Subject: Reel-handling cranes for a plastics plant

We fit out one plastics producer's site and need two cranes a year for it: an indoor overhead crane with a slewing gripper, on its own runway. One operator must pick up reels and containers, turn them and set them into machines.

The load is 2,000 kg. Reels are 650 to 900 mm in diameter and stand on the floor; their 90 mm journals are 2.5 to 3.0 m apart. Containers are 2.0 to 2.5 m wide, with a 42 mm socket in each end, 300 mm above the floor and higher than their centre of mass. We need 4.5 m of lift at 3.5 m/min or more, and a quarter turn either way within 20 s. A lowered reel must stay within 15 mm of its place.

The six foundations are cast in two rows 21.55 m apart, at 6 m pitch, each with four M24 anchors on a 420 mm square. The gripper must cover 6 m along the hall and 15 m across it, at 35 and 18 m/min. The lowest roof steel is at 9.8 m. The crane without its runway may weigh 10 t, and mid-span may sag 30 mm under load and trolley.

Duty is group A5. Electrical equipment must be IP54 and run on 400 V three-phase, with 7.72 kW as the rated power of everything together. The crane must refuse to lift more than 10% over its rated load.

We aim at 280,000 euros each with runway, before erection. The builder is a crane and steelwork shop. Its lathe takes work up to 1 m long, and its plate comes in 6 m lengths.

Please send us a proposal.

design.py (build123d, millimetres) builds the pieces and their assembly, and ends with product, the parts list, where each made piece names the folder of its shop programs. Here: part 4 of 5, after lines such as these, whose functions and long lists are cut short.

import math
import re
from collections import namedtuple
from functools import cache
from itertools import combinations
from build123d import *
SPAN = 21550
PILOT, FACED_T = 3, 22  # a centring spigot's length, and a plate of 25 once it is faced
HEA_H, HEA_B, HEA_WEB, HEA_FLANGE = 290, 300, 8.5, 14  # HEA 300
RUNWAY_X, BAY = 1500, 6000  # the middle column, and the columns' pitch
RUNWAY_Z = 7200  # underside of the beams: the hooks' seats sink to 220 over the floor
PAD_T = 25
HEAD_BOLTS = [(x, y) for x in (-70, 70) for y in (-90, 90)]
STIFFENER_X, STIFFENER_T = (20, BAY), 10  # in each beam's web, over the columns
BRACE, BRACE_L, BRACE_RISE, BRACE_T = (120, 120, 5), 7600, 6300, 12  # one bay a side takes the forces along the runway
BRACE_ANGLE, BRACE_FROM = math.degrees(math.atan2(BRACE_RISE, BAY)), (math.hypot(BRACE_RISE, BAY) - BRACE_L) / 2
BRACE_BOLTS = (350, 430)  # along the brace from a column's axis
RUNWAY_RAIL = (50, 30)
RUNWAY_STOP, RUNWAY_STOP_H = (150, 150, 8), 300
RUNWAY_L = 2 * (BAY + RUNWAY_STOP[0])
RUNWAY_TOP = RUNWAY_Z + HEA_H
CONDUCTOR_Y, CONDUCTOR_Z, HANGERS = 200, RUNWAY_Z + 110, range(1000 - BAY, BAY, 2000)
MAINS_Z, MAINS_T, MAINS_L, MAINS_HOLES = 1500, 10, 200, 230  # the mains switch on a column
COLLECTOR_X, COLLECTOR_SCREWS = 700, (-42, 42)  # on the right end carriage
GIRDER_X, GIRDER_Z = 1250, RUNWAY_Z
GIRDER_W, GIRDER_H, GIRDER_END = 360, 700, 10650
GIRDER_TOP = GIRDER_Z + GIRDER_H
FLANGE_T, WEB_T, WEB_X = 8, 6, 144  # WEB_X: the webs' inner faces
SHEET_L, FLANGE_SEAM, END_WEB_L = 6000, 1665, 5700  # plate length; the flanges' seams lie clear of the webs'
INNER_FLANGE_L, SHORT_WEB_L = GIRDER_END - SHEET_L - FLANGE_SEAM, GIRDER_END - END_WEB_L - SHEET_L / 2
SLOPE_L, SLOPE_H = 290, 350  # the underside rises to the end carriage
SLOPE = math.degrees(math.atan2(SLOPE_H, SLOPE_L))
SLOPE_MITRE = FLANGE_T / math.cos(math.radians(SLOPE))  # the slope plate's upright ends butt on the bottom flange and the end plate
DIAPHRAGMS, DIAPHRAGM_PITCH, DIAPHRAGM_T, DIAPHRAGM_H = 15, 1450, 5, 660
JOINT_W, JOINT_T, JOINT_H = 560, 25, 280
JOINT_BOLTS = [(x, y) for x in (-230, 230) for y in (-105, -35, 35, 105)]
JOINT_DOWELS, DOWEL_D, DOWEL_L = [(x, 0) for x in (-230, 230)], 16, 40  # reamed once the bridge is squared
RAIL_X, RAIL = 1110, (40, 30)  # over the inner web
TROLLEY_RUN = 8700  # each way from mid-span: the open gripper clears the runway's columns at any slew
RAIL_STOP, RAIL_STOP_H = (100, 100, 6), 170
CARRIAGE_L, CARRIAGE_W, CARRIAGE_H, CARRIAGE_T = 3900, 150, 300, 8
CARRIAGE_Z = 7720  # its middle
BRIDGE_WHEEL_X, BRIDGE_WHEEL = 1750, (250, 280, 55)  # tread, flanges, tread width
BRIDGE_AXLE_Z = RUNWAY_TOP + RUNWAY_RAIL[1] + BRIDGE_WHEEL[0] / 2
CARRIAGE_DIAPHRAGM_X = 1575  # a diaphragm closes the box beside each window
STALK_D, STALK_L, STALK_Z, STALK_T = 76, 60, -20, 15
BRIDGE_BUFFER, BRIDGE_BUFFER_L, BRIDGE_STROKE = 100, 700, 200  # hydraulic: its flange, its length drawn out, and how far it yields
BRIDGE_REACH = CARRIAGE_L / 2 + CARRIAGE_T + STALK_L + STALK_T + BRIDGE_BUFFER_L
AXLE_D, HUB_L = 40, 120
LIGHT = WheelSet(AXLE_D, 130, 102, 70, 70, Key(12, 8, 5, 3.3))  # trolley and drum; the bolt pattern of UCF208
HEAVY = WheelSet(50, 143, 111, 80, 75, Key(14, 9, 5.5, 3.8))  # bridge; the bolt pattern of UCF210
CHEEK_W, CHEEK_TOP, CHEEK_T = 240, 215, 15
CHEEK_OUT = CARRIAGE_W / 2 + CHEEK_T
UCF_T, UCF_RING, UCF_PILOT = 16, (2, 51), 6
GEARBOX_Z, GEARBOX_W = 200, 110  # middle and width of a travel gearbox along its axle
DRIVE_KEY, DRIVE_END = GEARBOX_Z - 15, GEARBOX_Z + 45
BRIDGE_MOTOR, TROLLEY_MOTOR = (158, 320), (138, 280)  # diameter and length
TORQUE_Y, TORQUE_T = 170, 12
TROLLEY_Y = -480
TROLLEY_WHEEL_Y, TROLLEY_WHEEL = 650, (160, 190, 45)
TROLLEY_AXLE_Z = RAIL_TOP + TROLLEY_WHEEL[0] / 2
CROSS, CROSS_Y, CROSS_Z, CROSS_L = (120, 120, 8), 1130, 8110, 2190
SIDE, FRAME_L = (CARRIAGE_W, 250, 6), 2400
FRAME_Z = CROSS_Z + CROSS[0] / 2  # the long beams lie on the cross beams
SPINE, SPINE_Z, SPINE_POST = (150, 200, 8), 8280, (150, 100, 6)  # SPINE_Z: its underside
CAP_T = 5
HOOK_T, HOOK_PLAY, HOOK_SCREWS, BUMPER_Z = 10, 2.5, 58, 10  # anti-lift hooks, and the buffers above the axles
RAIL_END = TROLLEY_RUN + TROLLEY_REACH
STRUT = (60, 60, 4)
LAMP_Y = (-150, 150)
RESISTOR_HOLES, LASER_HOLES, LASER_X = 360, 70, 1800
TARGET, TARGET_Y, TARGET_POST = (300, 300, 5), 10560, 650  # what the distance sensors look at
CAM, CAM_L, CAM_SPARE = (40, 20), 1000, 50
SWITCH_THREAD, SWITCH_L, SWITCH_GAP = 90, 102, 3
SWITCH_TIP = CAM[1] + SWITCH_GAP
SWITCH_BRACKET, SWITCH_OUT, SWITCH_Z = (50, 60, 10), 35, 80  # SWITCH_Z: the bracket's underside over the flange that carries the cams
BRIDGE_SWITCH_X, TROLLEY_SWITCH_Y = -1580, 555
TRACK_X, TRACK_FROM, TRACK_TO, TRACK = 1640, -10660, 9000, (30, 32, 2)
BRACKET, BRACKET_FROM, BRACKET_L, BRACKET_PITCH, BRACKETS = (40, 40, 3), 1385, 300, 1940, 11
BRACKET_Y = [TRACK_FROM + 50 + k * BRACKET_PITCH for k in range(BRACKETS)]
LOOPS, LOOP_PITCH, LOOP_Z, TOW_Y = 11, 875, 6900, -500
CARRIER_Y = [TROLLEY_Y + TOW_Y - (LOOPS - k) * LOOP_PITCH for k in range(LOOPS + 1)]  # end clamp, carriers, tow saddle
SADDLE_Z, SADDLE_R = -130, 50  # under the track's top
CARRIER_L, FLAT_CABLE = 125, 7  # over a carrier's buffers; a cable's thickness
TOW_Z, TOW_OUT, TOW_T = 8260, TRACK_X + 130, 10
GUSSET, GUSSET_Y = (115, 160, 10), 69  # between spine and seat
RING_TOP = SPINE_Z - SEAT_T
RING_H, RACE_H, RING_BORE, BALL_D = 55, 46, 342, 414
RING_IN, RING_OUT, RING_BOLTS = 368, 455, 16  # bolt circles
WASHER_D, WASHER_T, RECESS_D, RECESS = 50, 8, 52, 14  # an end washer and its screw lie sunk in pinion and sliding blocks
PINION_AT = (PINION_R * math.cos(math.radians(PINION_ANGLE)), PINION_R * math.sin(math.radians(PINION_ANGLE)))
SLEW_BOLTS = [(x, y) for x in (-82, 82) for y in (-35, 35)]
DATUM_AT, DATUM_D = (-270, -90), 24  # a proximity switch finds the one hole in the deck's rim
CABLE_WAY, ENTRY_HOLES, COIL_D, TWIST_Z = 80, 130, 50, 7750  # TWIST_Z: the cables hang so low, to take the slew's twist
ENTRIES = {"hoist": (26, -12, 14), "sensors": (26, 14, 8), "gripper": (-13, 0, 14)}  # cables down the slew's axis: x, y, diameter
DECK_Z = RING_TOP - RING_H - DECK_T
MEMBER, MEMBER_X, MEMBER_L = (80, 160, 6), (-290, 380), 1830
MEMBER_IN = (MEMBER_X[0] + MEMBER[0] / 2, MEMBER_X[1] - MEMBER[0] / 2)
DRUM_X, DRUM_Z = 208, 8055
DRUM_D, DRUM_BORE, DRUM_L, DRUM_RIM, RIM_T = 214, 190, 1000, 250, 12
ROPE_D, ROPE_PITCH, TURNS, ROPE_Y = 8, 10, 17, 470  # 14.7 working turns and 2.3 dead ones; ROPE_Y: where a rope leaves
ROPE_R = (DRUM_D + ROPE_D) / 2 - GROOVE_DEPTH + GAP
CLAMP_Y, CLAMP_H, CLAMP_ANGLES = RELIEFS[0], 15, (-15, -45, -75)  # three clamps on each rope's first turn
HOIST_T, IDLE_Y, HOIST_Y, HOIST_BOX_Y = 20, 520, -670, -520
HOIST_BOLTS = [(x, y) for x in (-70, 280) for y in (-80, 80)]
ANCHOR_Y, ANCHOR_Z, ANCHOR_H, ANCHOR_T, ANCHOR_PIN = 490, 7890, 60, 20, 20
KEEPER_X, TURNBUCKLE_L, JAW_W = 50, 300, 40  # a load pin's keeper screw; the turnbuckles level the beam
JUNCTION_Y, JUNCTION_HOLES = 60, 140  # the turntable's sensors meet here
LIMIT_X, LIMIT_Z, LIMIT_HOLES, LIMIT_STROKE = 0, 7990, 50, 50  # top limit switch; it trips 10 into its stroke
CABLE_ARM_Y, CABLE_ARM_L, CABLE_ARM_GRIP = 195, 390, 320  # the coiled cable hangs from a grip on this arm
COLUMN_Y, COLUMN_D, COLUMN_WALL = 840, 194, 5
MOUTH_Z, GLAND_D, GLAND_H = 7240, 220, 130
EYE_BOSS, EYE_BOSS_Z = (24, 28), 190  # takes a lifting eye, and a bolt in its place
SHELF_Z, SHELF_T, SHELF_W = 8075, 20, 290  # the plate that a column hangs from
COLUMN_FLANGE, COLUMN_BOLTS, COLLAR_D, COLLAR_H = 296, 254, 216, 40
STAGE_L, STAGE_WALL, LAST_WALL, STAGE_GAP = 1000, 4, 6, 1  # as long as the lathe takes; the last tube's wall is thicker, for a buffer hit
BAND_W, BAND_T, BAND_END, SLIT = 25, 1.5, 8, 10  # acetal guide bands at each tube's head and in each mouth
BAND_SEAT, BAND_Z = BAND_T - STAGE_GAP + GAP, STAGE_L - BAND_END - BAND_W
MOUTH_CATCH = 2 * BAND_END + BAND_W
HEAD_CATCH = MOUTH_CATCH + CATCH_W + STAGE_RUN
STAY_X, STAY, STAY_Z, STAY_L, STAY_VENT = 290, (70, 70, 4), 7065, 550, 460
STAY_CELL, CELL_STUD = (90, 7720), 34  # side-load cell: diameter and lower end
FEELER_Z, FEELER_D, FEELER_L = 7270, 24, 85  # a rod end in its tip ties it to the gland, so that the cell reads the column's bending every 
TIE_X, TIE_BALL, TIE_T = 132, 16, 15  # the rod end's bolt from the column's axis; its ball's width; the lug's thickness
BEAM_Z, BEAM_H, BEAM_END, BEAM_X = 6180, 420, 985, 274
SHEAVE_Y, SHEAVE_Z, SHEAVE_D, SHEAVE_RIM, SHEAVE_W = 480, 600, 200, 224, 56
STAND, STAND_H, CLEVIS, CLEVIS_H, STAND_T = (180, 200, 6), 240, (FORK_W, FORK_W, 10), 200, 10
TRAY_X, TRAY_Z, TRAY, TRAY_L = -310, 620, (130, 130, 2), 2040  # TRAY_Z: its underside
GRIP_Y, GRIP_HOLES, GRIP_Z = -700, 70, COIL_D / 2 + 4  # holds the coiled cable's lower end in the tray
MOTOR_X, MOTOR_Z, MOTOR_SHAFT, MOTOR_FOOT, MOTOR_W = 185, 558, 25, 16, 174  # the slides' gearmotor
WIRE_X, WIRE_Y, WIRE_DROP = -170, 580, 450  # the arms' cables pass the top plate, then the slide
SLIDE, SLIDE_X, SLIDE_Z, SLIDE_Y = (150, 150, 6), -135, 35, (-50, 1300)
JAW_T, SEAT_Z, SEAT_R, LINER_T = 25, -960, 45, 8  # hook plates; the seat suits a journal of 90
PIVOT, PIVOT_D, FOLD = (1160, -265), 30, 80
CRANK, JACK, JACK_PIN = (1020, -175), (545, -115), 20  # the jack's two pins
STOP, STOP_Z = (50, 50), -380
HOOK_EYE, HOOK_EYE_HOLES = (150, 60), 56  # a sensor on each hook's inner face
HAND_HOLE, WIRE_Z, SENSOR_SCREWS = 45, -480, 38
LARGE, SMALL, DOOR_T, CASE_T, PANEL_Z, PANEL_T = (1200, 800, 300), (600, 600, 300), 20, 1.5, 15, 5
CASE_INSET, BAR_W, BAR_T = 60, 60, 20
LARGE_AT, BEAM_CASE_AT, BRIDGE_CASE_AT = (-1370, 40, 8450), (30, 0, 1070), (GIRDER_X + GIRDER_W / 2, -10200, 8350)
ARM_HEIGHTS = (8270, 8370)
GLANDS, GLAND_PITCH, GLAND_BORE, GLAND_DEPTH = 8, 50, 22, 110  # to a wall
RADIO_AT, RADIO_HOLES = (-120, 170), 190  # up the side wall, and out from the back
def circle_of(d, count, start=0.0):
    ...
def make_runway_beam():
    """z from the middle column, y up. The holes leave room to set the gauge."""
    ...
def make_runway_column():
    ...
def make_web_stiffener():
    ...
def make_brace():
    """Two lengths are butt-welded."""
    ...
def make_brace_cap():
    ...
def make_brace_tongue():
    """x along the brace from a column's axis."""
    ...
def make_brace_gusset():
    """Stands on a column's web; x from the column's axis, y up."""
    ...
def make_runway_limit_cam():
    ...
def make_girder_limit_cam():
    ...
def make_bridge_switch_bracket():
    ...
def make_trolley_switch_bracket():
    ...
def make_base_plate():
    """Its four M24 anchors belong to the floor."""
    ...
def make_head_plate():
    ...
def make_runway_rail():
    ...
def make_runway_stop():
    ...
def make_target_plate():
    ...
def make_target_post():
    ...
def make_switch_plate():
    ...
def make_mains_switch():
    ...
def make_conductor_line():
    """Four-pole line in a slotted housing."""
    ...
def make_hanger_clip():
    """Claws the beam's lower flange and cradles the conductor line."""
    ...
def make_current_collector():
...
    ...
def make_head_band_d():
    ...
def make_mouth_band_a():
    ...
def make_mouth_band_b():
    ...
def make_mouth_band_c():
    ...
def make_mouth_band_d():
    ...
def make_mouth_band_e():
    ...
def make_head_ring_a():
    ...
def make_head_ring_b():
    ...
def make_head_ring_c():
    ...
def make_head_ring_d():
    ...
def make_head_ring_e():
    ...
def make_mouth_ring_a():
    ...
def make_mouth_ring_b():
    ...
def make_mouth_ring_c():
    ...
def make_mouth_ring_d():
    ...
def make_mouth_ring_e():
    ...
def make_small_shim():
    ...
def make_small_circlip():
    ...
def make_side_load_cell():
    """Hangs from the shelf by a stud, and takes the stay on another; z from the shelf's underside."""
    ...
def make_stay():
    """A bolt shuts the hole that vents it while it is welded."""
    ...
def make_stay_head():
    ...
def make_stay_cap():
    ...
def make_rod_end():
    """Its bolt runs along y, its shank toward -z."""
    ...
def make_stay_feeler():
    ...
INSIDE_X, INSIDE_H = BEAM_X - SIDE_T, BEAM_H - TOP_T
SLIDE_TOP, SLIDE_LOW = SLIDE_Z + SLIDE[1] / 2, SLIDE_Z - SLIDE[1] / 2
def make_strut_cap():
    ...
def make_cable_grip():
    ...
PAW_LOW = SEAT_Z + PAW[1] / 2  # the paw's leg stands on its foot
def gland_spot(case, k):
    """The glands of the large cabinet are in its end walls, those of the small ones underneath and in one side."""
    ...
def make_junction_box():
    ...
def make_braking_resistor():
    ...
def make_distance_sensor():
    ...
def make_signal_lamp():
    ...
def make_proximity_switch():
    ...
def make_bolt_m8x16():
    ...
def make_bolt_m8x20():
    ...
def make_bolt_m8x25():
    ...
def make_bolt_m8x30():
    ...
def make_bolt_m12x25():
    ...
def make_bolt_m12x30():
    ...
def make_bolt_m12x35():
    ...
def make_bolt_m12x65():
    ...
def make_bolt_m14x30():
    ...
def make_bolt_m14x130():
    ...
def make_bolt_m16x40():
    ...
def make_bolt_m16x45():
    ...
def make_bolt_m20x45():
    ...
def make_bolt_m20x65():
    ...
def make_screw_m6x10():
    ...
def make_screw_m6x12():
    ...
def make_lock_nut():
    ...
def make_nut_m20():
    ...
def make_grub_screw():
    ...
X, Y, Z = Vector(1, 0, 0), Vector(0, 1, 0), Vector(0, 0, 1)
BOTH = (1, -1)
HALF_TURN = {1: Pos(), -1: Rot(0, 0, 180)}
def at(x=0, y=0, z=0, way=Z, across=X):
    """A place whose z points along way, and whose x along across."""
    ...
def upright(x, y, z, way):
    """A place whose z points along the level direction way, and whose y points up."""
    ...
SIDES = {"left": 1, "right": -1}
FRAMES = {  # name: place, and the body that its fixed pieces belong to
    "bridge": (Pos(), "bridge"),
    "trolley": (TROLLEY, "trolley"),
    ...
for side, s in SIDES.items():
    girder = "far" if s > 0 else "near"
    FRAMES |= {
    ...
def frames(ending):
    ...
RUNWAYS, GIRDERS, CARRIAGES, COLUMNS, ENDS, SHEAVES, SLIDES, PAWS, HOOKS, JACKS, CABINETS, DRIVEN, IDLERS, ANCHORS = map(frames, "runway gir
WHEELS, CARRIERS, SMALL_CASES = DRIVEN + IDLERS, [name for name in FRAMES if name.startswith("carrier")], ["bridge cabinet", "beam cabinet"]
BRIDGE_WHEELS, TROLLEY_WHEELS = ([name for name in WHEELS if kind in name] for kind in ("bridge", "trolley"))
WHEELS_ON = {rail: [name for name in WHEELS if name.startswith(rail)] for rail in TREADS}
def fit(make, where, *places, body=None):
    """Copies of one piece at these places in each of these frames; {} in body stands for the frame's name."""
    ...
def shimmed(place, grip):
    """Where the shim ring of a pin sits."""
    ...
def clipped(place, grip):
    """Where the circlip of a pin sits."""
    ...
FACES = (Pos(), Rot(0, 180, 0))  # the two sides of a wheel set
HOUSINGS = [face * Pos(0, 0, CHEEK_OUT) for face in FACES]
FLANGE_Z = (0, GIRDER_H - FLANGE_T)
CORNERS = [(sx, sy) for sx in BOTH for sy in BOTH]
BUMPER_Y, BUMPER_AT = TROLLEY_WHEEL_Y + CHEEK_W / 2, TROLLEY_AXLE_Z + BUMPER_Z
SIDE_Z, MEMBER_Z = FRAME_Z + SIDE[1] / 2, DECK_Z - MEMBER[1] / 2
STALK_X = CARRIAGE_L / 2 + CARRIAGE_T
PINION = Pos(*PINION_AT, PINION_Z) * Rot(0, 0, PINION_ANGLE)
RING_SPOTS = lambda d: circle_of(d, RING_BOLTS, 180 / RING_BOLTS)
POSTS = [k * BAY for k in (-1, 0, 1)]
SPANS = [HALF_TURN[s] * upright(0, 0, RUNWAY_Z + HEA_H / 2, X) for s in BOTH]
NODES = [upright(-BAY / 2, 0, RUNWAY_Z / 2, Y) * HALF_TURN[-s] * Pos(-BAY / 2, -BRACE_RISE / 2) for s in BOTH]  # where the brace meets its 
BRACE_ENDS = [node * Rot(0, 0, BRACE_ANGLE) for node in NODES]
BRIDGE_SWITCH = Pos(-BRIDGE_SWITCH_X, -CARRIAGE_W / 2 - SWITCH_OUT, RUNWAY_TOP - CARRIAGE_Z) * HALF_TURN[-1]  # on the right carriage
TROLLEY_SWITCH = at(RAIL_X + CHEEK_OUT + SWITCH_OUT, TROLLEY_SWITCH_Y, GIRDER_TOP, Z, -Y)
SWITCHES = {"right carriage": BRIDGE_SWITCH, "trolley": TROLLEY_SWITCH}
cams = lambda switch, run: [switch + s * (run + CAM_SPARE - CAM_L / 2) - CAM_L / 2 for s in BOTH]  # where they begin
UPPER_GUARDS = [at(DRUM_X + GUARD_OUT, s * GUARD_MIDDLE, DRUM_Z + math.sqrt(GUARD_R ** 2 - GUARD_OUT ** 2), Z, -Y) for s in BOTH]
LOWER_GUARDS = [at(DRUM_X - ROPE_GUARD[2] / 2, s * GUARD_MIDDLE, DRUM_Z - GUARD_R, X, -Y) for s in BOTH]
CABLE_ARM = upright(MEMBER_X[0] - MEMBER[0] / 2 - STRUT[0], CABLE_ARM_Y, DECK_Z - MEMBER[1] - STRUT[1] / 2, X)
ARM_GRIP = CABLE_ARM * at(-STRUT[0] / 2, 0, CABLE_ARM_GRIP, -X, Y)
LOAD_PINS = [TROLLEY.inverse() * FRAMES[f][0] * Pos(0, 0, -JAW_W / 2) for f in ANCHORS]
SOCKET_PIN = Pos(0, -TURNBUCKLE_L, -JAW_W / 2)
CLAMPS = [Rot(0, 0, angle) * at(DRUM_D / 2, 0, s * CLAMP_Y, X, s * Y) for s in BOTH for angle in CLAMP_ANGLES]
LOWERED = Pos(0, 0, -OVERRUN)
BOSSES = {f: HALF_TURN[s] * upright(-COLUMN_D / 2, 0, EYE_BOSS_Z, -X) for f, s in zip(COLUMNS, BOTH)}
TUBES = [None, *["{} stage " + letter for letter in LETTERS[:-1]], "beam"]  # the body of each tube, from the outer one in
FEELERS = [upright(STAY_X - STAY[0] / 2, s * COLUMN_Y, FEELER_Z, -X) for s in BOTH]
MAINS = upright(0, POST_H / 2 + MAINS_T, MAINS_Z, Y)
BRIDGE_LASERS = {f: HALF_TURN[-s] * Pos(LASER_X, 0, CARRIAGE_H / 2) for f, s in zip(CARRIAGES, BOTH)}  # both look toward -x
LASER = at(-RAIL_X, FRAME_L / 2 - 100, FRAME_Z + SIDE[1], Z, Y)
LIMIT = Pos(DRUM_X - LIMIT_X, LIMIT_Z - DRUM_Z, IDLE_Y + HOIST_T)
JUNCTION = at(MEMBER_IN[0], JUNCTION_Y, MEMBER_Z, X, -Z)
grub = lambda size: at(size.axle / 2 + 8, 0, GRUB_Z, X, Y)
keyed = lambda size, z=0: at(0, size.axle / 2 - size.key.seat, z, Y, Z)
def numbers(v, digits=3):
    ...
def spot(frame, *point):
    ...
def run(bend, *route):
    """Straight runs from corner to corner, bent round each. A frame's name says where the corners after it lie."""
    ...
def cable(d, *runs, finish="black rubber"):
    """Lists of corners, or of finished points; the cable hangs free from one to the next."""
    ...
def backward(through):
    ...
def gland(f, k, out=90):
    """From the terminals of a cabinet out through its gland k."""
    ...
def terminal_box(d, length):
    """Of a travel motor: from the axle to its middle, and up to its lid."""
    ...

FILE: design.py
def bridge_cables():
    f, top = "bridge cabinet", CARRIAGE_Z + CARRIAGE_H / 2 + 8
    along, lid = terminal_box(*BRIDGE_MOTOR)

    def to_carriage(k, s, lane):
        j, riser = k if s < 0 else GLANDS - 1 - k, s * (GIRDER_END - 90)
        x, ledge = GIRDER_X + JOINT_W / 2 + 30 + 16 * j, (GIRDER_X + GIRDER_W / 2 - 9, GIRDER_Z + FLANGE_T + 7 + 14 * j)
        y = BRIDGE_CASE_AT[1] + gland_spot(SMALL, k)[0][0]
        on_the_flange = [(ledge[0] + 40, y, ledge[1] + 20), (ledge[0] + 40, -9700, ledge[1] + 20), (ledge[0], -9500, ledge[1]), (ledge[0], GIRDER_END - SLOPE_L - 100, ledge[1]), (x, riser, top)]
        return [*gland(f, k, 200 if s > 0 else 45), "bridge", *(on_the_flange if s > 0 else [(x, y, top)]), (x, s * (SPAN / 2 + lane), top)]

    cables = [cable(14, [*to_carriage(2, -1, 55), (COLLECTOR_X, -SPAN / 2 - 55, top), (COLLECTOR_X, -SPAN / 2 - 180, top), (COLLECTOR_X, -SPAN / 2 - 180, CARRIAGE_Z + 20)])]
    for s, motor_gland, sensor_gland in ((-1, 0, 1), (1, 7, 6)):
        x, y = -BRIDGE_WHEEL_X - along, s * (SPAN / 2 - GEARBOX_Z)
        cables.append(cable(12, [*to_carriage(motor_gland, s, -55), (x, s * (SPAN / 2 - 55), top), (x, y, top), (x, y, BRIDGE_AXLE_Z + lid)]))
        cables.append(cable(6, [*to_carriage(sensor_gland, s, 0), (50 - LASER_X, s * SPAN / 2, top)]))
    lane, x, y = CARRIAGE_W / 2 + SWITCH_OUT - SPAN / 2, 35 - BRIDGE_WHEEL_X - along, GEARBOX_Z - 25 - SPAN / 2
    return cables + [cable(5, ["bridge", (BRIDGE_SWITCH_X, lane, RUNWAY_TOP + SWITCH_TIP + SWITCH_L), (BRIDGE_SWITCH_X, lane, top), (x, y, top), (x, y, BRIDGE_AXLE_Z + lid)])]


def riser(k, z, out=None):
    """Out of the trolley's cabinet and up to z; gives the corners, and the last one's y."""
    corners = gland("trolley cabinet", k, out or 90 + 15 * (k % GLANDS))
    x, y, _ = spot("trolley cabinet", *corners[-1])
    return [*corners, "trolley", (x, y - TROLLEY_Y, z)], y - TROLLEY_Y


def loom(k):
    """Over the near side beam and on to a cross beam; gives the corners, and the y of its lane there."""
    j, top, inside = k % GLANDS, FRAME_Z + SIDE[1] + 10, SIDE[0] / 2 + 20 - RAIL_X
    corners, y = riser(k, top)
    lane = math.copysign(CROSS_Y - 58 - 12 * j if j < 4 else CROSS_Y - 100 + 16 * j, y)
    return [*corners, (inside, y, top), (inside, lane, top), (inside, lane, FRAME_Z + 8)], lane


def down_the_spine(name):
    (x, y, _), k = ENTRIES[name], list(ENTRIES).index(name)
    (corners, lane), top = loom(4 + k), SPINE_Z + SPINE[1] + 85 + 16 * k
    return [*corners, (-150, lane, FRAME_Z + 8), (-150, lane, top), (x, lane, top), (x, y, top), (x, y, SPINE_Z + SPINE[1])]


def festoon(j, d=FLAT_CABLE):
    """A flat cable from the bridge's cabinet over every saddle to the trolley's; drawn round."""
    x, r, top, outside = 24 * (j - 1), SADDLE_R + d / 2, FRAME_Z + SIDE[1] + 10, RAIL_X - SIDE[0] / 2 - 20
    saddle, arm, low = GIRDER_TOP + SADDLE_Z, TOW_Z + STRUT[1] / 2 + d, CARRIAGE_Z - 100 - 16 * j
    first = [*gland("bridge cabinet", 3 + j, BRIDGE_CASE_AT[2] - SMALL[1] / 2 - low), "bridge", (BRIDGE_CASE_AT[0] + GLAND_DEPTH, CARRIER_Y[0] - r, low), (TRACK_X + x, CARRIER_Y[0] - r, low), (TRACK_X + x, CARRIER_Y[0] - r, saddle - 50)]
    loops = []
    for k, y in enumerate(CARRIER_Y):
        points = [((-r, saddle), Z), ((0, saddle + r), Y), ((r, saddle), -Z)] + [((LOOP_PITCH / 2, LOOP_Z), Y)] * (k < LOOPS)
        loops += [[(["bridge"] + CARRIERS + ["trolley"])[k], [TRACK_X + x, y + dy, z], numbers(way)] for (dy, z), way in points]
    corners, lane = loom(GLANDS + j)
    y, out = TOW_Y + 25 + 12 * j, TOW_OUT + 25
    last = [*corners, (outside, lane, FRAME_Z + 8), (outside, lane, top), (RAIL_X + x, lane + 150, top), (RAIL_X + x, y, top), (RAIL_X + 130, y, top), (RAIL_X + 130, y, arm),
            (out, y, arm), (out, y, saddle - 120), (TRACK_X + x, TOW_Y + r, saddle - 120), (TRACK_X + x, TOW_Y + r, saddle - 50)]
    return cable(d, first, loops, backward(run(4 * d, *last)))


def trolley_cables():
    top, deck, (along, lid) = FRAME_Z + SIDE[1] + 10, FRAME_Z + 8, terminal_box(*TROLLEY_MOTOR)
    box_x, box_y, box_z, outside = RAIL_X + GEARBOX_Z, -TROLLEY_WHEEL_Y - along, TROLLEY_AXLE_Z + lid, RAIL_X - SIDE[0] / 2 - 20
    (far, a), (slew, b), (datum, c) = map(loom, (11, 12, 13))
    lane = TROLLEY_SWITCH.position.X
    cables = [
        cable(10, [*far, (outside, a, deck), (outside, a, top), (box_x, box_y, top), (box_x, box_y, box_z)]),
        cable(10, [*riser(14, box_z + 80)[0], (-box_x, box_y, box_z + 80), (-box_x, box_y, box_z)]),
        cable(10, [*slew, (-85, b, deck), (-85, b, SPINE_Z + 175), (-85, PINION_AT[1] - 190, SPINE_Z + 175), (PINION_AT[0] + 43, PINION_AT[1] - 190, SPINE_Z + 175)]),
        cable(5, [*datum, (-100, c, deck), (-100, c, SPINE_Z + 110), (-100, DATUM_AT[1], SPINE_Z + 110), (*DATUM_AT, SPINE_Z + 110), (*DATUM_AT, RING_TOP - RING_H + SWITCH_GAP + SWITCH_L)]),
        cable(5, ["trolley", (lane, TROLLEY_SWITCH_Y, GIRDER_TOP + SWITCH_TIP + SWITCH_L), (lane, TROLLEY_SWITCH_Y, box_z - 25), (lane, box_y, box_z - 25), (box_x - 0.31 * TROLLEY_MOTOR[0], box_y, box_z - 25)]),
        cable(6, riser(15, LARGE_AT[2] + RADIO_AT[0] - 82.5, 55)[0]),
    ]
    for k, y in enumerate(LAMP_Y):
        corners, out = riser(k, FRAME_Z + 30)
        cables.append(cable(5, [*corners, (-1290, out, FRAME_Z + 30), (-1290, y, FRAME_Z - 20), (-RAIL_X - 35, y, FRAME_Z - 20)]))
    (resistor, a), (laser, b) = riser(2, top + 30), riser(3, top + 30)
    cables.append(cable(10, [*resistor, (-1260, a, top + 30), (-1260, 100, top + 30), (-RAIL_X - 45, 100, top + 30)]))
    return cables + [cable(6, [*laser, (-RAIL_X, b, top + 30), (-RAIL_X, FRAME_L / 2 - 150, top + 30)])]


def turntable_cables():
    """The cables of hoist and sensors hang in a loop under the deck, which takes the slew's twist."""
    loop, x, low, box = TWIST_Z, MEMBER_IN[0] + 20, MEMBER_Z - 35, (-130, HOIST_BOX_Y + 160)
    hoist, sensors = ENTRIES["hoist"][:2], ENTRIES["sensors"][:2]
    port = lambda k: (x, JUNCTION_Y - 40 + 20 * k)
    cables = [
        cable(14, down_the_spine("hoist"), ["turntable", (*hoist, loop + 150), (*hoist, loop), (*box, loop), (*box, DRUM_Z - 60)]),
        cable(8, down_the_spine("sensors"), ["turntable", (*sensors, loop + 150), (*sensors, loop), (x + 160, JUNCTION_Y, loop), (x + 160, JUNCTION_Y, MEMBER_Z), (x + 20, JUNCTION_Y, MEMBER_Z)]),
        cable(5, ["turntable", (*port(4), low), (*port(4), LIMIT_Z - 45), (x, CABLE_ARM_Y + 100, LIMIT_Z - 45), (x, IDLE_Y + 45, LIMIT_Z - 20), (LIMIT_X - 18, IDLE_Y + 45, LIMIT_Z - 20)]),
    ]
    for s, k in ((-1, 0), (1, 3)):
        cables.append(cable(5, ["turntable", (*port(k), low), (*port(k), ANCHOR_Z), (-SHEAVE_D / 2, port(k)[1], ANCHOR_Z), (-SHEAVE_D / 2, s * (ANCHOR_Y + ANCHOR_T / 2 - 26), ANCHOR_Z)]))
        k, z = k - s, ANCHOR_Z - 50
        cables.append(cable(5, ["turntable", (*port(k), low), (*port(k), z), (STAY_X, port(k)[1], z), (STAY_X, s * (COLUMN_Y - STAY_CELL[0] / 2), z)]))
    return cables


def gripper_cables():
    """A coiled cable, 1.9 m closed, is held by a grip at each end: it stretches to 6.2 m, and draws itself in again.
    Beyond the lower grip its tail is tied down in a hose. Its coils are drawn as their outline."""
    f, floor, deck, (x, y, d) = "beam cabinet", TRAY_Z + TRAY[2] + GRIP_Z, BEAM_H + 45, ENTRIES["gripper"]
    fold, gland_x, arms, inboard = floor + 310, BEAM_CASE_AT[0] + GLAND_DEPTH, TRAY_Z - STRUT[1] + COIL_D / 2, TRAY_X + 100
    grip, across = (ARM_GRIP * Pos(0, 0, GRIP_Z)).position, COLUMN_Y - STAND[1] / 2 - 30
    head = [(x, y, TWIST_Z + 150), (x, y, TWIST_Z), (grip.X - 120, grip.Y, TWIST_Z), tuple(grip - X * 120), tuple(grip + X * 90), tuple(grip + (90, 0, -70))]
    coil = run(3.1 * COIL_D, "turntable", tuple(grip + (90, 0, -90)), tuple(grip + (90, 0, -140)), "beam", (TRAY_X, 190, 900), (TRAY_X, 190, floor), (TRAY_X, GRIP_Y + 50, floor))
    hose = run(3.1 * COIL_D, "beam", (TRAY_X, GRIP_Y - 50, floor), (TRAY_X, -1090, floor), (TRAY_X, -1090, fold), (inboard, -560, fold), (inboard, -150, arms), (inboard, 50, arms))
    to_cabinet = [*gland(f, GLANDS + 1), "beam", (230, 520, deck), (200, across, deck), (inboard - 30, across, deck), (inboard - 30, 1120, deck), (inboard, 1120, arms), (inboard, 100, arms)]
    cables = [cable(COIL_D, coil, finish="black plastic"), cable(COIL_D, hose, finish="black plastic"),
              cable(d, down_the_spine("gripper"), ["turntable", *head], coil, hose, backward(run(4 * d, *to_cabinet))),
              cable(10, [*gland(f, 0, 120), "beam", (MOTOR_X - 15, -236, MOTOR_Z + 92)])]
    over_the_top = {"left": [*gland(f, GLANDS), "beam", (170, 520, deck), (160, across - 40, deck), (WIRE_X, across - 40, deck)],
                    "right": [*gland(f, 1), "beam", (gland_x - 85, -125, MOTOR_Z + 122), (gland_x - 85, -125, deck), (gland_x - 85, -300, deck), (-WIRE_X, -380, deck)]}
    for side, s in SIDES.items():
        under, sensor = SLIDE_LOW - 40, SEAT_Z + 24
        slack = [(WIRE_X, WIRE_Y + y, z) for y, z in ((0, 320), (110, 320), (110, 220), (-50, 220))]  # for the slide's travel
        cables.append(cable(10, [*over_the_top[side], f"{side} end", (WIRE_X, WIRE_Y, deck), (WIRE_X, WIRE_Y, INSIDE_H), *slack],
                            [f"{side} slide", (WIRE_X, WIRE_DROP, SLIDE_TOP), (WIRE_X, WIRE_DROP, under), (SLIDE_X - 120, WIRE_DROP, under), (SLIDE_X - 120, JACK[0] + 60, under)],
                            [f"{side} jack", (-120, 200, 0), (-120, 200, -12)]))
        cables.append(cable(6, [f"{side} jack", (-120, 221, -75), (-120, 270, -75), (-60, 300, -140)],
                            [f"{side} paw", (SLIDE_X + 100, PIVOT[0] - 60, WIRE_Z), (SLIDE_X + 100, PIVOT[0], WIRE_Z), (SLIDE_X, PIVOT[0], WIRE_Z), (SLIDE_X, PIVOT[0], sensor), (0, PIVOT[0], sensor), (0, PIVOT[0], PAW_LOW)]))
        eye, face, beside = s * HOOK_EYE[0], SLIDE_Y[1] - 11, SLIDE_X - 80
        cables.append(cable(5, [f"{side} slide", (eye, face, SEAT_Z + HOOK_EYE[1] + 20), (eye, face, SEAT_Z + 340), (beside, face, STOP_Z - 30), (beside, face, under), (beside, JACK[0] + 330, under)],
                            [f"{side} jack", (-95, 200, 20), (-95, 200, -12)]))
    return cables


def rope(s):
    """From the drum round a sheave of the beam, and up to its wedge socket."""
    r, y = SHEAVE_D / 2, s * SHEAVE_Y
    round_the_sheave = [[SHEAVES[s < 0] if z else "beam", spot("beam", x, y, SHEAVE_Z + z), numbers(way)] for x, z, way in ((r, 0, -Z), (0, -r, -X), (-r, 0, Z))]
    off_the_drum = [[FRAMES[frame][1], spot(frame, ROPE_R, -drop, s * ROPE_Y), numbers(-Z)] for frame, drop in (("drum", 0), ("hoist", 20))]
    socket = [ANCHORS[s < 0], *[(0, -TURNBUCKLE_L - depth, 0) for depth in (160, 60)]]
    return cable(ROPE_D, off_the_drum, round_the_sheave, socket, finish="zinc steel")


if __name__ == "__main__":
    assembly = Compound(children=[
        *fit(make_base_plate, RUNWAYS, *[Pos(x, 0, 0) for x in POSTS]),  # Base plate
        *fit(make_runway_column, RUNWAYS, *[Pos(x, 0, PAD_T) for x in POSTS]),  # Runway column
        *fit(make_head_plate, RUNWAYS, *[Pos(x, 0, RUNWAY_Z - PAD_T) for x in POSTS]),  # Head plate
        *fit(make_runway_beam, RUNWAYS, *SPANS),  # Runway beam
        *fit(make_web_stiffener, RUNWAYS, *[span * HALF_TURN[s] * Pos(0, 0, x - STIFFENER_T / 2) for span in SPANS for x in STIFFENER_X for s in BOTH]),  # Web stiffener
        *fit(make_bolt_m20x65, RUNWAYS, *[Pos(post + x, y, RUNWAY_Z + HEA_FLANGE) for post in POSTS for x, y in HEAD_BOLTS]),  # Bolt M20x65
        *fit(make_nut_m20, RUNWAYS, *[at(post + x, y, RUNWAY_Z - PAD_T, -Z) for post in POSTS for x, y in HEAD_BOLTS]),  # Nut M20
        *fit(make_brace_gusset, RUNWAYS, *[node * Pos(0, 0, BRACE_T / 2) for node in NODES]),  # Brace gusset
        *fit(make_brace, RUNWAYS, *[end * at(BRACE_FROM, 0, 0, X, Y) for end in BRACE_ENDS]),  # Brace
        *fit(make_brace_cap, RUNWAYS, *[end * at(BRACE_FROM, 0, 0, -X, Y) for end in BRACE_ENDS]),  # Brace cap
        *fit(make_brace_tongue, RUNWAYS, *[end * Pos(0, 0, -BRACE_T / 2) for end in BRACE_ENDS]),  # Brace tongue
        *fit(make_bolt_m20x45, RUNWAYS, *[end * Pos(x, 0, 1.5 * BRACE_T) for end in BRACE_ENDS for x in BRACE_BOLTS]),  # Bolt M20x45
        *fit(make_nut_m20, RUNWAYS, *[end * at(x, 0, -BRACE_T / 2, -Z) for end in BRACE_ENDS for x in BRACE_BOLTS]),  # Nut M20
        *fit(make_runway_limit_cam, "right runway", *[upright(x, BRIDGE_SWITCH.position.Y, RUNWAY_TOP + CAM[1] / 2, X) for x in cams(-BRIDGE_SWITCH_X, BAY - BRIDGE_REACH)]),  # Runway limit cam
        *fit(make_runway_rail, RUNWAYS, *[upright(x, 0, RUNWAY_TOP + RUNWAY_RAIL[1] / 2, X) for x in (0, -BAY)]),  # Runway rail
        *fit(make_runway_stop, RUNWAYS, *[Pos(s * (BAY + RUNWAY_STOP[0] / 2), 0, RUNWAY_TOP) for s in BOTH]),  # Runway stop
        *fit(make_target_plate, "left runway", upright(-RUNWAY_L / 2, 0, GIRDER_TOP, -X)),  # Target plate
        *fit(make_target_plate, "right runway", upright(RUNWAY_L / 2, 0, GIRDER_TOP, X)),  # Target plate
        *fit(make_switch_plate, "right runway", MAINS * Pos(0, 0, -MAINS_T)),  # Switch plate
        *fit(make_mains_switch, "right runway", MAINS),  # Mains switch
        *fit(make_screw_m6x10, "right runway", *[MAINS * Pos(0, s * MAINS_HOLES / 2, 3) for s in BOTH]),  # Screw M6x10
        *fit(make_conductor_line, "right runway", Pos(0, CONDUCTOR_Y, CONDUCTOR_Z)),  # Conductor line
        *fit(make_hanger_clip, "right runway", *[upright(x - 20, CONDUCTOR_Y, CONDUCTOR_Z, X) for x in HANGERS]),  # Hanger clip

        *fit(make_middle_flange, GIRDERS, *[Pos(0, 0, z) for z in FLANGE_Z]),  # Middle flange
        *fit(make_inner_flange, GIRDERS, *[Pos(0, s * (FLANGE_SEAM + INNER_FLANGE_L / 2), z) for z in FLANGE_Z for s in BOTH]),  # Inner flange
        *fit(make_top_end_flange, GIRDERS, *[Pos(0, s * (GIRDER_END - SHEET_L / 2), FLANGE_Z[1]) for s in BOTH]),  # Top end flange
        *fit(make_bottom_end_flange, GIRDERS, *[Pos(0, s * (GIRDER_END - (SHEET_L + SLOPE_L) / 2), 0) for s in BOTH]),  # Bottom end flange
        *fit(make_slope_plate, GIRDERS, *[HALF_TURN[s] * Pos(0, GIRDER_END - SLOPE_L, SLOPE_MITRE / 2) * Rot(SLOPE, 0, 0) * at(way=Y, across=Z) for s in BOTH]),  # Slope plate
        *fit(make_long_web, GIRDERS, *[upright(s * WEB_X, 0, GIRDER_H / 2, s * X) for s in BOTH]),  # Long web
        *fit(make_short_web, GIRDERS, *[upright(sx * WEB_X, sy * (SHEET_L + SHORT_WEB_L) / 2, GIRDER_H / 2, sx * X) for sx, sy in CORNERS]),  # Short web
        *fit(make_end_web, GIRDERS, *[HALF_TURN[s] * upright(x, GIRDER_END - END_WEB_L, FLANGE_T, X) for s in BOTH for x in (WEB_X, -WEB_X - WEB_T)]),  # End web
        *fit(make_diaphragm, GIRDERS, *[upright(0, (k - DIAPHRAGMS // 2) * DIAPHRAGM_PITCH, FLANGE_Z[1], Y) for k in range(DIAPHRAGMS)]),  # Diaphragm
        *fit(make_girder_end_plate, GIRDERS, *[upright(0, s * GIRDER_END, CARRIAGE_Z - GIRDER_Z, s * Y) for s in BOTH]),  # Girder end plate
        *fit(make_trolley_rail, GIRDERS, *[upright(RAIL_X - GIRDER_X, k * RAIL_END / 2, GIRDER_H + RAIL[1] / 2, Y) for k in range(-2, 2)]),  # Trolley rail
        *fit(make_rail_stop, GIRDERS, *[Pos(RAIL_STOP[0] / 2 - GIRDER_W / 2, s * (RAIL_END + RAIL_STOP[1] / 2), GIRDER_H) for s in BOTH]),  # Rail stop
        *fit(make_target_post, "near girder", Pos(RAIL_X - GIRDER_X, -TARGET_Y - STRUT[1] / 2, GIRDER_H)),  # Target post
        *fit(make_target_plate, "near girder", upright(RAIL_X - GIRDER_X, -TARGET_Y, GIRDER_H + TARGET_POST - 90, Y)),  # Target plate
        *fit(make_festoon_bracket, "far girder", *[upright(BRACKET_FROM - GIRDER_X, y, GIRDER_H + BRACKET[1] / 2, X) for y in BRACKET_Y]),  # Festoon bracket
        *fit(make_bolt_m20x45, GIRDERS, *[upright(x, s * GIRDER_END, CARRIAGE_Z - GIRDER_Z + z, -s * Y) for s in BOTH for x, z in JOINT_BOLTS]),  # Bolt M20x45
        *fit(make_dowel, GIRDERS, *[upright(x, s * (GIRDER_END + JOINT_T + DOWEL_L / 2), CARRIAGE_Z - GIRDER_Z + z, -s * Y) for s in BOTH for x, z in JOINT_DOWELS]),  # Dowel
        *fit(make_girder_limit_cam, "far girder", *[upright(TROLLEY_SWITCH.position.X - GIRDER_X, y, GIRDER_H + CAM[1] / 2, Y) for y in cams(TROLLEY_SWITCH_Y, TROLLEY_RUN)]),  # Girder limit cam

        *fit(make_carriage_side, CARRIAGES, upright(0, CARRIAGE_T - CARRIAGE_W / 2, 0, -Y)),  # Carriage side
        *fit(make_carriage_side, "left carriage", upright(0, CARRIAGE_W / 2 - CARRIAGE_T, 0, Y)),  # Carriage side
        *fit(make_collector_side, "right carriage", upright(0, CARRIAGE_W / 2 - CARRIAGE_T, 0, Y)),  # Collector side
        *[top for f, laser in BRIDGE_LASERS.items() for top in fit(make_carriage_top, f, laser * Pos(-LASER_X, 0, -CARRIAGE_T))],  # Carriage top
        *fit(make_carriage_diaphragm, CARRIAGES, *[upright(s * CARRIAGE_DIAPHRAGM_X, 0, 0, -s * X) for s in BOTH]),  # Carriage diaphragm
        *fit(make_carriage_bottom, CARRIAGES, Pos(0, 0, -CARRIAGE_H / 2)),  # Carriage bottom
        *fit(make_carriage_end, CARRIAGES, *[upright(s * CARRIAGE_L / 2, 0, 0, s * X) for s in BOTH]),  # Carriage end
        *fit(make_joint_pad, CARRIAGES, *[upright(s * GIRDER_X, -CARRIAGE_W / 2, 0, -Y) for s in BOTH]),  # Joint pad
        *fit(make_buffer_stalk, CARRIAGES, *[upright(s * STALK_X, 0, STALK_Z, s * X) for s in BOTH]),  # Buffer stalk
        *fit(make_buffer_disc, CARRIAGES, *[upright(s * (STALK_X + STALK_L), 0, STALK_Z, s * X) for s in BOTH]),  # Buffer disc
        *fit(make_bridge_buffer, CARRIAGES, *[upright(s * (BRIDGE_REACH - BRIDGE_BUFFER_L), 0, STALK_Z, s * X) for s in BOTH]),  # Bridge buffer
        *[sensor for f, laser in BRIDGE_LASERS.items() for sensor in fit(make_distance_sensor, f, laser)],  # Distance sensor
        *[screw for f, laser in BRIDGE_LASERS.items() for screw in fit(make_screw_m6x10, f, *[laser * Pos(0, s * LASER_HOLES / 2, 3) for s in BOTH])],  # Screw M6x10
        *fit(make_current_collector, "right carriage", Pos(-COLLECTOR_X, CONDUCTOR_Y, CONDUCTOR_Z - CARRIAGE_Z)),  # Current collector
        *fit(make_bolt_m8x16, "right carriage", *[upright(x - COLLECTOR_X, CARRIAGE_W / 2 + 8, 0, Y) for x in COLLECTOR_SCREWS]),  # Bolt M8x16
        *fit(make_bridge_switch_bracket, "right carriage", BRIDGE_SWITCH * Pos(0, 0, SWITCH_Z)),  # Bridge switch bracket
        *fit(make_trolley_switch_bracket, "trolley", TROLLEY_SWITCH * Pos(0, 0, SWITCH_Z)),  # Trolley switch bracket
        *[switch for f, place in SWITCHES.items() for switch in fit(make_proximity_switch, f, place * Pos(0, 0, SWITCH_TIP))],  # Proximity switch
        *[nut for f, place in SWITCHES.items() for nut in fit(make_lock_nut, f, place * Pos(0, 0, SWITCH_Z + SWITCH_BRACKET[2]))],  # Lock nut

        *fit(make_bridge_bearing_plate, BRIDGE_WHEELS, *[face * Pos(0, 0, CARRIAGE_W / 2) for face in FACES]),  # Bridge bearing plate
        *fit(make_trolley_bearing_plate, TROLLEY_WHEELS, *[face * Pos(0, 0, CARRIAGE_W / 2) for face in FACES]),  # Trolley bearing plate
        *fit(make_bridge_wheel, WHEELS_ON["right"], body="{} wheel"),  # Bridge wheel
        *fit(make_wide_bridge_wheel, WHEELS_ON["left"], body="{} wheel"),  # Wide bridge wheel
        *fit(make_trolley_wheel, WHEELS_ON["far"], body="{} wheel"),  # Trolley wheel
        *fit(make_wide_trolley_wheel, WHEELS_ON["near"], body="{} wheel"),  # Wide trolley wheel
        *fit(make_idle_axle, frames("trolley idler"), body="{} wheel"),  # Idle axle
        *fit(make_drive_axle, frames("trolley drive"), body="{} wheel"),  # Drive axle
        *fit(make_bridge_idle_axle, frames("bridge idler"), body="{} wheel"),  # Bridge idle axle
        *fit(make_bridge_drive_axle, frames("bridge drive"), body="{} wheel"),  # Bridge drive axle
        *fit(make_key, TROLLEY_WHEELS, keyed(LIGHT), body="{} wheel"),  # Key
        *fit(make_bridge_key, BRIDGE_WHEELS, keyed(HEAVY), body="{} wheel"),  # Bridge key
        *fit(make_key, DRIVEN, keyed(LIGHT, DRIVE_KEY), body="{} wheel"),  # Key
        *fit(make_spacer, TROLLEY_WHEELS, *[face * Pos(0, 0, HUB_L / 2) for face in FACES], body="{} wheel"),  # Spacer
        *fit(make_bridge_spacer, BRIDGE_WHEELS, *[face * Pos(0, 0, HUB_L / 2) for face in FACES], body="{} wheel"),  # Bridge spacer
        *fit(make_bearing_housing, TROLLEY_WHEELS, *HOUSINGS),  # Bearing housing
        *fit(make_bearing_ring, TROLLEY_WHEELS, *HOUSINGS, body="{} wheel"),  # Bearing ring
        *fit(make_bridge_bearing_housing, BRIDGE_WHEELS, *HOUSINGS),  # Bridge bearing housing
        *fit(make_bridge_bearing_ring, BRIDGE_WHEELS, *HOUSINGS, body="{} wheel"),  # Bridge bearing ring
        *fit(make_grub_screw, TROLLEY_WHEELS, *[h * grub(LIGHT) for h in HOUSINGS], body="{} wheel"),  # Grub screw
        *fit(make_grub_screw, BRIDGE_WHEELS, *[h * grub(HEAVY) for h in HOUSINGS], body="{} wheel"),  # Grub screw
        *fit(make_bolt_m14x30, TROLLEY_WHEELS, *[h * Pos(x, y, UCF_T) for h in HOUSINGS for x, y in housing_holes(LIGHT)]),  # Bolt M14x30
        *fit(make_bolt_m14x30, BRIDGE_WHEELS, *[h * Pos(x, y, UCF_T) for h in HOUSINGS for x, y in housing_holes(HEAVY)]),  # Bolt M14x30
        *fit(make_bridge_gearmotor, "left bridge drive", Pos(0, 0, GEARBOX_Z) * FACES[1]),  # Bridge gearmotor
        *fit(make_bridge_gearmotor, "right bridge drive", Pos(0, 0, GEARBOX_Z)),  # Bridge gearmotor
        *fit(make_trolley_gearmotor, "far trolley drive", Pos(0, 0, GEARBOX_Z) * FACES[1]),  # Trolley gearmotor
        *fit(make_trolley_gearmotor, "near trolley drive", Pos(0, 0, GEARBOX_Z)),  # Trolley gearmotor
        *fit(make_bridge_gearmotor_shaft, frames("bridge drive"), Pos(0, 0, GEARBOX_Z), body="{} wheel"),  # Bridge gearmotor shaft
        *fit(make_trolley_gearmotor_shaft, frames("trolley drive"), Pos(0, 0, GEARBOX_Z), body="{} wheel"),  # Trolley gearmotor shaft
        *fit(make_bolt_m12x35, DRIVEN, Pos(0, 0, DRIVE_END + 13), body="{} wheel"),  # Bolt M12x35
        *fit(make_torque_sleeve, DRIVEN, Pos(0, TORQUE_Y, CHEEK_OUT)),  # Torque sleeve
        *fit(make_bolt_m14x130, DRIVEN, Pos(0, TORQUE_Y, GEARBOX_Z + TORQUE_T / 2)),  # Bolt M14x130

        *fit(make_festoon_track, "bridge", upright(TRACK_X, TRACK_FROM, GIRDER_TOP, Y)),  # Festoon track
        *fit(make_track_clip, "bridge", *[Pos(TRACK_X, y, GIRDER_TOP) for y in BRACKET_Y]),  # Track clip
        *fit(make_end_clamp, "bridge", Pos(TRACK_X, CARRIER_Y[0], GIRDER_TOP)),  # End clamp
        *fit(make_cable_carrier, CARRIERS),  # Cable carrier

        *fit(make_far_side_beam, "trolley", upright(RAIL_X, -FRAME_L / 2, SIDE_Z, Y)),  # Far side beam
        *fit(make_near_side_beam, "trolley", upright(-RAIL_X, -FRAME_L / 2, SIDE_Z, Y)),  # Near side beam
        *fit(make_side_cap, "trolley", *[upright(sx * RAIL_X, sy * FRAME_L / 2, SIDE_Z, sy * Y) for sx, sy in CORNERS]),  # Side cap
        *fit(make_cross_beam, "trolley", *[at(0, s * CROSS_Y, CROSS_Z, X, Z) for s in BOTH]),  # Cross beam
        *fit(make_cross_cap, "trolley", *[at(sx * CROSS_L / 2, sy * CROSS_Y, CROSS_Z, sx * X - Z, sx * X + Z) for sx, sy in CORNERS]),  # Cross cap
        *fit(make_spine_post, "trolley", *[HALF_TURN[s] * Pos(0, -CROSS_Y, FRAME_Z) for s in BOTH]),  # Spine post
        *fit(make_spine, "trolley", upright(0, -FRAME_L / 2, SPINE_Z + SPINE[1] / 2, Y)),  # Spine
        *fit(make_spine_cap, "trolley", *[upright(0, s * FRAME_L / 2, SPINE_Z + SPINE[1] / 2, s * Y) for s in BOTH]),  # Spine cap
        *fit(make_ring_seat, "trolley", Pos(0, 0, RING_TOP - PILOT)),  # Ring seat
        *fit(make_seat_gusset, "trolley", *[HALF_TURN[sx] * upright(SPINE[0] / 2, sy * GUSSET_Y + GUSSET[2] / 2, SPINE_Z, -Y) for sx, sy in CORNERS]),  # Seat gusset
        *fit(make_bumper_plate, "trolley", *[upright(sx * RAIL_X, sy * (BUMPER_Y - CHEEK_T), BUMPER_AT, sy * Y) for sx, sy in CORNERS]),  # Bumper plate
        *fit(make_lift_off_hook, "trolley", *[upright(sx * RAIL_X, sy * (BUMPER_Y + HOOK_T * (sx == sy)), BUMPER_AT, -sx * Y) for sx, sy in CORNERS]),  # Lift off hook

        *fit(make_trolley_buffer, "trolley", *[upright(sx * RAIL_X, sy * (BUMPER_Y + HOOK_T), BUMPER_AT, sy * Y) for sx, sy in CORNERS]),  # Trolley buffer
        *fit(make_bolt_m12x25, "trolley", *[upright(sx * RAIL_X + s * HOOK_SCREWS, sy * (BUMPER_Y + HOOK_T), BUMPER_AT, sy * Y) for sx, sy in CORNERS for s in BOTH]),  # Bolt M12x25
        *fit(make_cabinet_arm, "trolley", *[upright(-RAIL_X - SIDE[0] / 2, LARGE_AT[1] + s * (LARGE[0] / 2 - CASE_INSET), z, -X) for s in BOTH for z in ARM_HEIGHTS]),  # Cabinet arm
        *fit(make_tow_arm, "trolley", upright(RAIL_X + SIDE[0] / 2, TOW_Y + (TOW_T + STRUT[0]) / 2, TOW_Z, X)),  # Tow arm
        *fit(make_tow_plate, "trolley", upright(TRACK_X, TOW_Y + TOW_T / 2, GIRDER_TOP, -Y)),  # Tow plate
        *fit(make_tow_saddle, "trolley", Pos(TRACK_X, TOW_Y, GIRDER_TOP)),  # Tow saddle
        *fit(make_bolt_m8x16, "trolley", *[upright(TRACK_X + s * 25, TOW_Y - TOW_T / 2 - 6, GIRDER_TOP + SADDLE_Z - 62, -Y) for s in BOTH]),  # Bolt M8x16
        *fit(make_signal_lamp, "trolley", *[at(-RAIL_X, y, FRAME_Z, -Z) for y in LAMP_Y]),  # Signal lamp
        *fit(make_braking_resistor, "trolley", Pos(-RAIL_X, 0, FRAME_Z + SIDE[1])),  # Braking resistor
        *fit(make_distance_sensor, "trolley", LASER),  # Distance sensor
        *fit(make_screw_m6x10, "trolley", *[Pos(-RAIL_X, s * RESISTOR_HOLES / 2, FRAME_Z + SIDE[1] + 3) for s in BOTH], *[LASER * Pos(0, s * LASER_HOLES / 2, 3) for s in BOTH]),  # Screw M6x10
        *fit(make_cable_entry, "trolley", Pos(0, 0, SPINE_Z + SPINE[1])),  # Cable entry
        *fit(make_screw_m6x10, "trolley", *[Pos(0, s * ENTRY_HOLES / 2, SPINE_Z + SPINE[1] + 3) for s in BOTH]),  # Screw M6x10
        *fit(make_inner_race, "trolley", Pos(0, 0, RING_TOP - RACE_H)),  # Inner race
        *fit(make_bolt_m12x65, "trolley", *[at(x, y, RING_TOP - RACE_H, -Z) for x, y in RING_SPOTS(RING_IN)]),  # Bolt M12x65
        *fit(make_slew_gearmotor, "trolley", Pos(*PINION_AT, SPINE_Z)),  # Slew gearmotor
        *fit(make_bolt_m8x25, "trolley", *[Pos(PINION_AT[0] + x, PINION_AT[1] + y, SPINE_Z + 12) for x, y in SLEW_BOLTS]),  # Bolt M8x25
        *fit(make_slew_gearmotor_shaft, "trolley", PINION, body="pinion"),  # Slew gearmotor shaft
        *fit(make_pinion, "trolley", PINION, body="pinion"),  # Pinion
        *fit(make_end_washer, "trolley", PINION * Pos(0, 0, RECESS - WASHER_T), body="pinion"),  # End washer
        *fit(make_bolt_m8x20, "trolley", PINION * at(0, 0, RECESS - WASHER_T, -Z), body="pinion"),  # Bolt M8x20
        *fit(make_proximity_switch, "trolley", Pos(*DATUM_AT, RING_TOP - RING_H + SWITCH_GAP)),  # Proximity switch
        *fit(make_lock_nut, "trolley", Pos(*DATUM_AT, SPINE_Z)),  # Lock nut

        *fit(make_geared_race, "turntable", Pos(0, 0, RING_TOP - RING_H)),  # Geared race
        *fit(make_deck, "turntable", Pos(0, 0, DECK_Z)),  # Deck
        *fit(make_bolt_m12x65, "turntable", *[Pos(x, y, RING_TOP - RING_H + RACE_H) for x, y in RING_SPOTS(RING_OUT)]),  # Bolt M12x65
        *fit(make_member, "turntable", *[upright(x, -MEMBER_L / 2, MEMBER_Z, Y) for x in MEMBER_X]),  # Member
        *fit(make_member_cap, "turntable", *[upright(x, s * MEMBER_L / 2, MEMBER_Z, s * Y) for x in MEMBER_X for s in BOTH]),  # Member cap
        *fit(make_column_shelf, "turntable", Pos(0, COLUMN_Y, SHELF_Z), at(0, -COLUMN_Y, SHELF_Z + SHELF_T, -Z)),  # Column shelf
        *fit(make_anchor_lug, "turntable", *[upright(x, s * (ANCHOR_Y + ANCHOR_T), ANCHOR_Z, s * Y) for x in MEMBER_X for s in BOTH]),  # Anchor lug
        *fit(make_anchor_bar, "turntable", *[upright(0, s * (ANCHOR_Y + ANCHOR_T / 2) + ANCHOR_T / 2, ANCHOR_Z, -Y) for s in BOTH]),  # Anchor bar
        *fit(make_bolt_m16x40, "turntable", *[upright(x, s * ANCHOR_Y, ANCHOR_Z, -s * Y) for x in MEMBER_X for s in BOTH]),  # Bolt M16x40
        *fit(make_rope_guard, "turntable", *UPPER_GUARDS, *LOWER_GUARDS),  # Rope guard
        *fit(make_load_pin, "turntable", *LOAD_PINS),  # Load pin
        *fit(make_bolt_m8x30, "turntable", *[p * at(KEEPER_X, 0, -6, -Z) for p in LOAD_PINS]),  # Bolt M8x30
        *fit(make_small_shim, "turntable", *[shimmed(p, JAW_W) for p in LOAD_PINS]),  # Small shim
        *fit(make_small_circlip, "turntable", *[clipped(p, JAW_W) for p in LOAD_PINS]),  # Small circlip
        *fit(make_turnbuckle, ANCHORS),  # Turnbuckle
        *fit(make_wedge_socket, ANCHORS, Pos(0, -TURNBUCKLE_L, 0)),  # Wedge socket
        *fit(make_socket_pin, ANCHORS, SOCKET_PIN),  # Socket pin
        *fit(make_small_shim, ANCHORS, shimmed(SOCKET_PIN, JAW_W)),  # Small shim
        *fit(make_small_circlip, ANCHORS, clipped(SOCKET_PIN, JAW_W)),  # Small circlip
        *fit(make_side_load_cell, "turntable", *[Pos(STAY_X, s * COLUMN_Y, SHELF_Z) for s in BOTH]),  # Side load cell
        *fit(make_stay, "turntable", *[Pos(STAY_X, s * COLUMN_Y, STAY_Z) for s in BOTH]),  # Stay
        *fit(make_stay_head, "turntable", *[Pos(STAY_X, s * COLUMN_Y, STAY_Z + STAY_L) for s in BOTH]),  # Stay head
        *fit(make_stay_cap, "turntable", *[Pos(STAY_X, s * COLUMN_Y, STAY_Z - CAP_T) for s in BOTH]),  # Stay cap
        *fit(make_stay_feeler, "turntable", *FEELERS),  # Stay feeler
        *fit(make_bolt_m8x16, "turntable", *[upright(STAY_X + STAY[0] / 2, s * COLUMN_Y, STAY_Z + STAY_VENT, X) for s in BOTH]),  # Bolt M8x16
        *fit(make_rod_end, "turntable", *[upright(TIE_X, s * COLUMN_Y, FEELER_Z, -X) for s in BOTH]),  # Rod end
        *fit(make_bolt_m12x30, "turntable", *[at(TIE_X, s * COLUMN_Y, FEELER_Z - TIE_BALL / 2, -Z) for s in BOTH]),  # Bolt M12x30
        *fit(make_lock_nut, "turntable", *[f * Pos(0, 0, FEELER_L) for f in FEELERS], *[Pos(STAY_X, s * COLUMN_Y, SHELF_Z + SHELF_T) for s in BOTH]),  # Lock nut
        *fit(make_junction_box, "turntable", JUNCTION),  # Junction box
        *fit(make_screw_m6x10, "turntable", *[JUNCTION * Pos(0, s * JUNCTION_HOLES / 2, 3) for s in BOTH]),  # Screw M6x10
        *fit(make_cable_arm, "turntable", CABLE_ARM),  # Cable arm
        *fit(make_cable_post, "turntable", CABLE_ARM * at(0, STRUT[1] / 2, STRUT[0] / 2, Y)),  # Cable post
        *fit(make_strut_cap, "turntable", CABLE_ARM * FACES[1], CABLE_ARM * Pos(0, 0, CABLE_ARM_L), CABLE_ARM * at(0, STRUT[1] / 2 + MEMBER[1], STRUT[0] / 2, Y)),  # Strut cap
        *fit(make_cable_grip, "turntable", ARM_GRIP),  # Cable grip
        *fit(make_screw_m6x10, "turntable", *[ARM_GRIP * Pos(0, s * GRIP_HOLES / 2, 3) for s in BOTH]),  # Screw M6x10

        *fit(make_gearbox_plate, "hoist", Pos(0, 0, HOIST_Y - FACED_T)),  # Gearbox plate
        *fit(make_idle_plate, "hoist", Pos(0, 0, IDLE_Y)),  # Idle plate
        *fit(make_hoist_gearmotor, "hoist", Pos(0, 0, HOIST_Y)),  # Hoist gearmotor
        *fit(make_bolt_m16x45, "hoist", *[at(x, y, HOIST_Y - FACED_T, -Z) for x, y in HOIST_BOLTS]),  # Bolt M16x45
        *fit(make_bearing_housing, "hoist", Pos(0, 0, IDLE_Y + HOIST_T)),  # Bearing housing
        *fit(make_bearing_ring, "drum", Pos(0, 0, IDLE_Y + HOIST_T)),  # Bearing ring
        *fit(make_grub_screw, "drum", Pos(0, 0, IDLE_Y + HOIST_T) * grub(LIGHT)),  # Grub screw
        *fit(make_bolt_m14x30, "hoist", *[Pos(x, y, IDLE_Y + HOIST_T + UCF_T) for x, y in housing_holes(LIGHT)]),  # Bolt M14x30
        *fit(make_top_limit_switch, "hoist", LIMIT),  # Top limit switch
        *fit(make_limit_weight, "hoist", LIMIT, body="limit weight"),  # Limit weight
        *fit(make_screw_m6x12, "hoist", *[LIMIT * Pos(s * LIMIT_HOLES / 2, 0, 6) for s in BOTH]),  # Screw M6x12
        *fit(make_hoist_gearmotor_shaft, "drum", Pos(0, 0, HOIST_Y)),  # Hoist gearmotor shaft
        *fit(make_drum_shell, "drum"),  # Drum shell
        *fit(make_drive_hub, "drum", at(0, 0, -DRUM_L / 2, -Z)),  # Drive hub
        *fit(make_idle_hub, "drum", Pos(0, 0, DRUM_L / 2)),  # Idle hub
        *fit(make_left_rope, "drum", Pos(0, 0, ROPE_Y - TURNS * ROPE_PITCH)),  # Left rope
        *fit(make_right_rope, "drum", Pos(0, 0, -ROPE_Y)),  # Right rope
        *fit(make_rope_clamp, "drum", *CLAMPS),  # Rope clamp
        *fit(make_bolt_m8x30, "drum", *[c * Pos(0, 0, CLAMP_H) for c in CLAMPS]),  # Bolt M8x30

        *fit(make_column_gland, COLUMNS),  # Column gland
        *fit(make_column_tube, COLUMNS),  # Column tube
        *[lug for f, s in zip(COLUMNS, BOTH) for lug in fit(make_gland_lug, f, HALF_TURN[s] * Pos(0, 0, FEELER_Z + TIE_BALL / 2 - MOUTH_Z))],  # Gland lug
        *[boss for f, place in BOSSES.items() for boss in fit(make_eye_boss, f, place)],  # Eye boss
        *[bolt for f, place in BOSSES.items() for bolt in fit(make_bolt_m12x25, f, place * Pos(0, 0, EYE_BOSS[1]))],  # Bolt M12x25
        *fit(make_column_flange, COLUMNS, Pos(0, 0, SHELF_Z - SHELF_T - MOUTH_Z)),  # Column flange
        *fit(make_column_collar, COLUMNS, Pos(0, 0, SHELF_Z - SHELF_T - COLLAR_H - MOUTH_Z)),  # Column collar
        *fit(make_column_cap, COLUMNS, Pos(0, 0, STAGE_L)),  # Column cap
        *fit(make_bolt_m16x40, COLUMNS, *[at(x, y, SHELF_Z - SHELF_T - MOUTH_Z, -Z) for x, y in circle_of(COLUMN_BOLTS, 8, 22.5)]),  # Bolt M16x40
        *fit(make_mouth_band_a, COLUMNS, Pos(0, 0, BAND_END), body=TUBES[0]),  # Mouth band A
        *fit(make_mouth_ring_a, COLUMNS, Pos(0, 0, MOUTH_CATCH), body=TUBES[0]),  # Mouth ring A
        *fit(make_stage_a, COLUMNS, LOWERED, body=TUBES[1]),  # Stage A
        *fit(make_head_ring_a, COLUMNS, LOWERED * Pos(0, 0, HEAD_CATCH), body=TUBES[1]),  # Head ring A
        *fit(make_head_band_a, COLUMNS, LOWERED * Pos(0, 0, BAND_Z), body=TUBES[1]),  # Head band A
        *fit(make_mouth_band_b, COLUMNS, LOWERED * Pos(0, 0, BAND_END), body=TUBES[1]),  # Mouth band B
        *fit(make_mouth_ring_b, COLUMNS, LOWERED * Pos(0, 0, MOUTH_CATCH), body=TUBES[1]),  # Mouth ring B
        *fit(make_stage_b, COLUMNS, LOWERED, body=TUBES[2]),  # Stage B
        *fit(make_head_ring_b, COLUMNS, LOWERED * Pos(0, 0, HEAD_CATCH), body=TUBES[2]),  # Head ring B
        *fit(make_head_band_b, COLUMNS, LOWERED * Pos(0, 0, BAND_Z), body=TUBES[2]),  # Head band B
        *fit(make_mouth_band_c, COLUMNS, LOWERED * Pos(0, 0, BAND_END), body=TUBES[2]),  # Mouth band C
        *fit(make_mouth_ring_c, COLUMNS, LOWERED * Pos(0, 0, MOUTH_CATCH), body=TUBES[2]),  # Mouth ring C
        *fit(make_stage_c, COLUMNS, LOWERED, body=TUBES[3]),  # Stage C
        *fit(make_head_ring_c, COLUMNS, LOWERED * Pos(0, 0, HEAD_CATCH), body=TUBES[3]),  # Head ring C
        *fit(make_head_band_c, COLUMNS, LOWERED * Pos(0, 0, BAND_Z), body=TUBES[3]),  # Head band C
        *fit(make_mouth_band_d, COLUMNS, LOWERED * Pos(0, 0, BAND_END), body=TUBES[3]),  # Mouth band D
        *fit(make_mouth_ring_d, COLUMNS, LOWERED * Pos(0, 0, MOUTH_CATCH), body=TUBES[3]),  # Mouth ring D
        *fit(make_stage_d, COLUMNS, LOWERED, body=TUBES[4]),  # Stage D
        *fit(make_head_ring_d, COLUMNS, LOWERED * Pos(0, 0, HEAD_CATCH), body=TUBES[4]),  # Head ring D
        *fit(make_head_band_d, COLUMNS, LOWERED * Pos(0, 0, BAND_Z), body=TUBES[4]),  # Head band D
        *fit(make_mouth_band_e, COLUMNS, LOWERED * Pos(0, 0, BAND_END), body=TUBES[4]),  # Mouth band E
        *fit(make_mouth_ring_e, COLUMNS, LOWERED * Pos(0, 0, MOUTH_CATCH), body=TUBES[4]),  # Mouth ring E
        *fit(make_stage_e, COLUMNS, LOWERED, body=TUBES[5]),  # Stage E
        *fit(make_head_ring_e, COLUMNS, LOWERED * Pos(0, 0, HEAD_CATCH), body=TUBES[5]),  # Head ring E
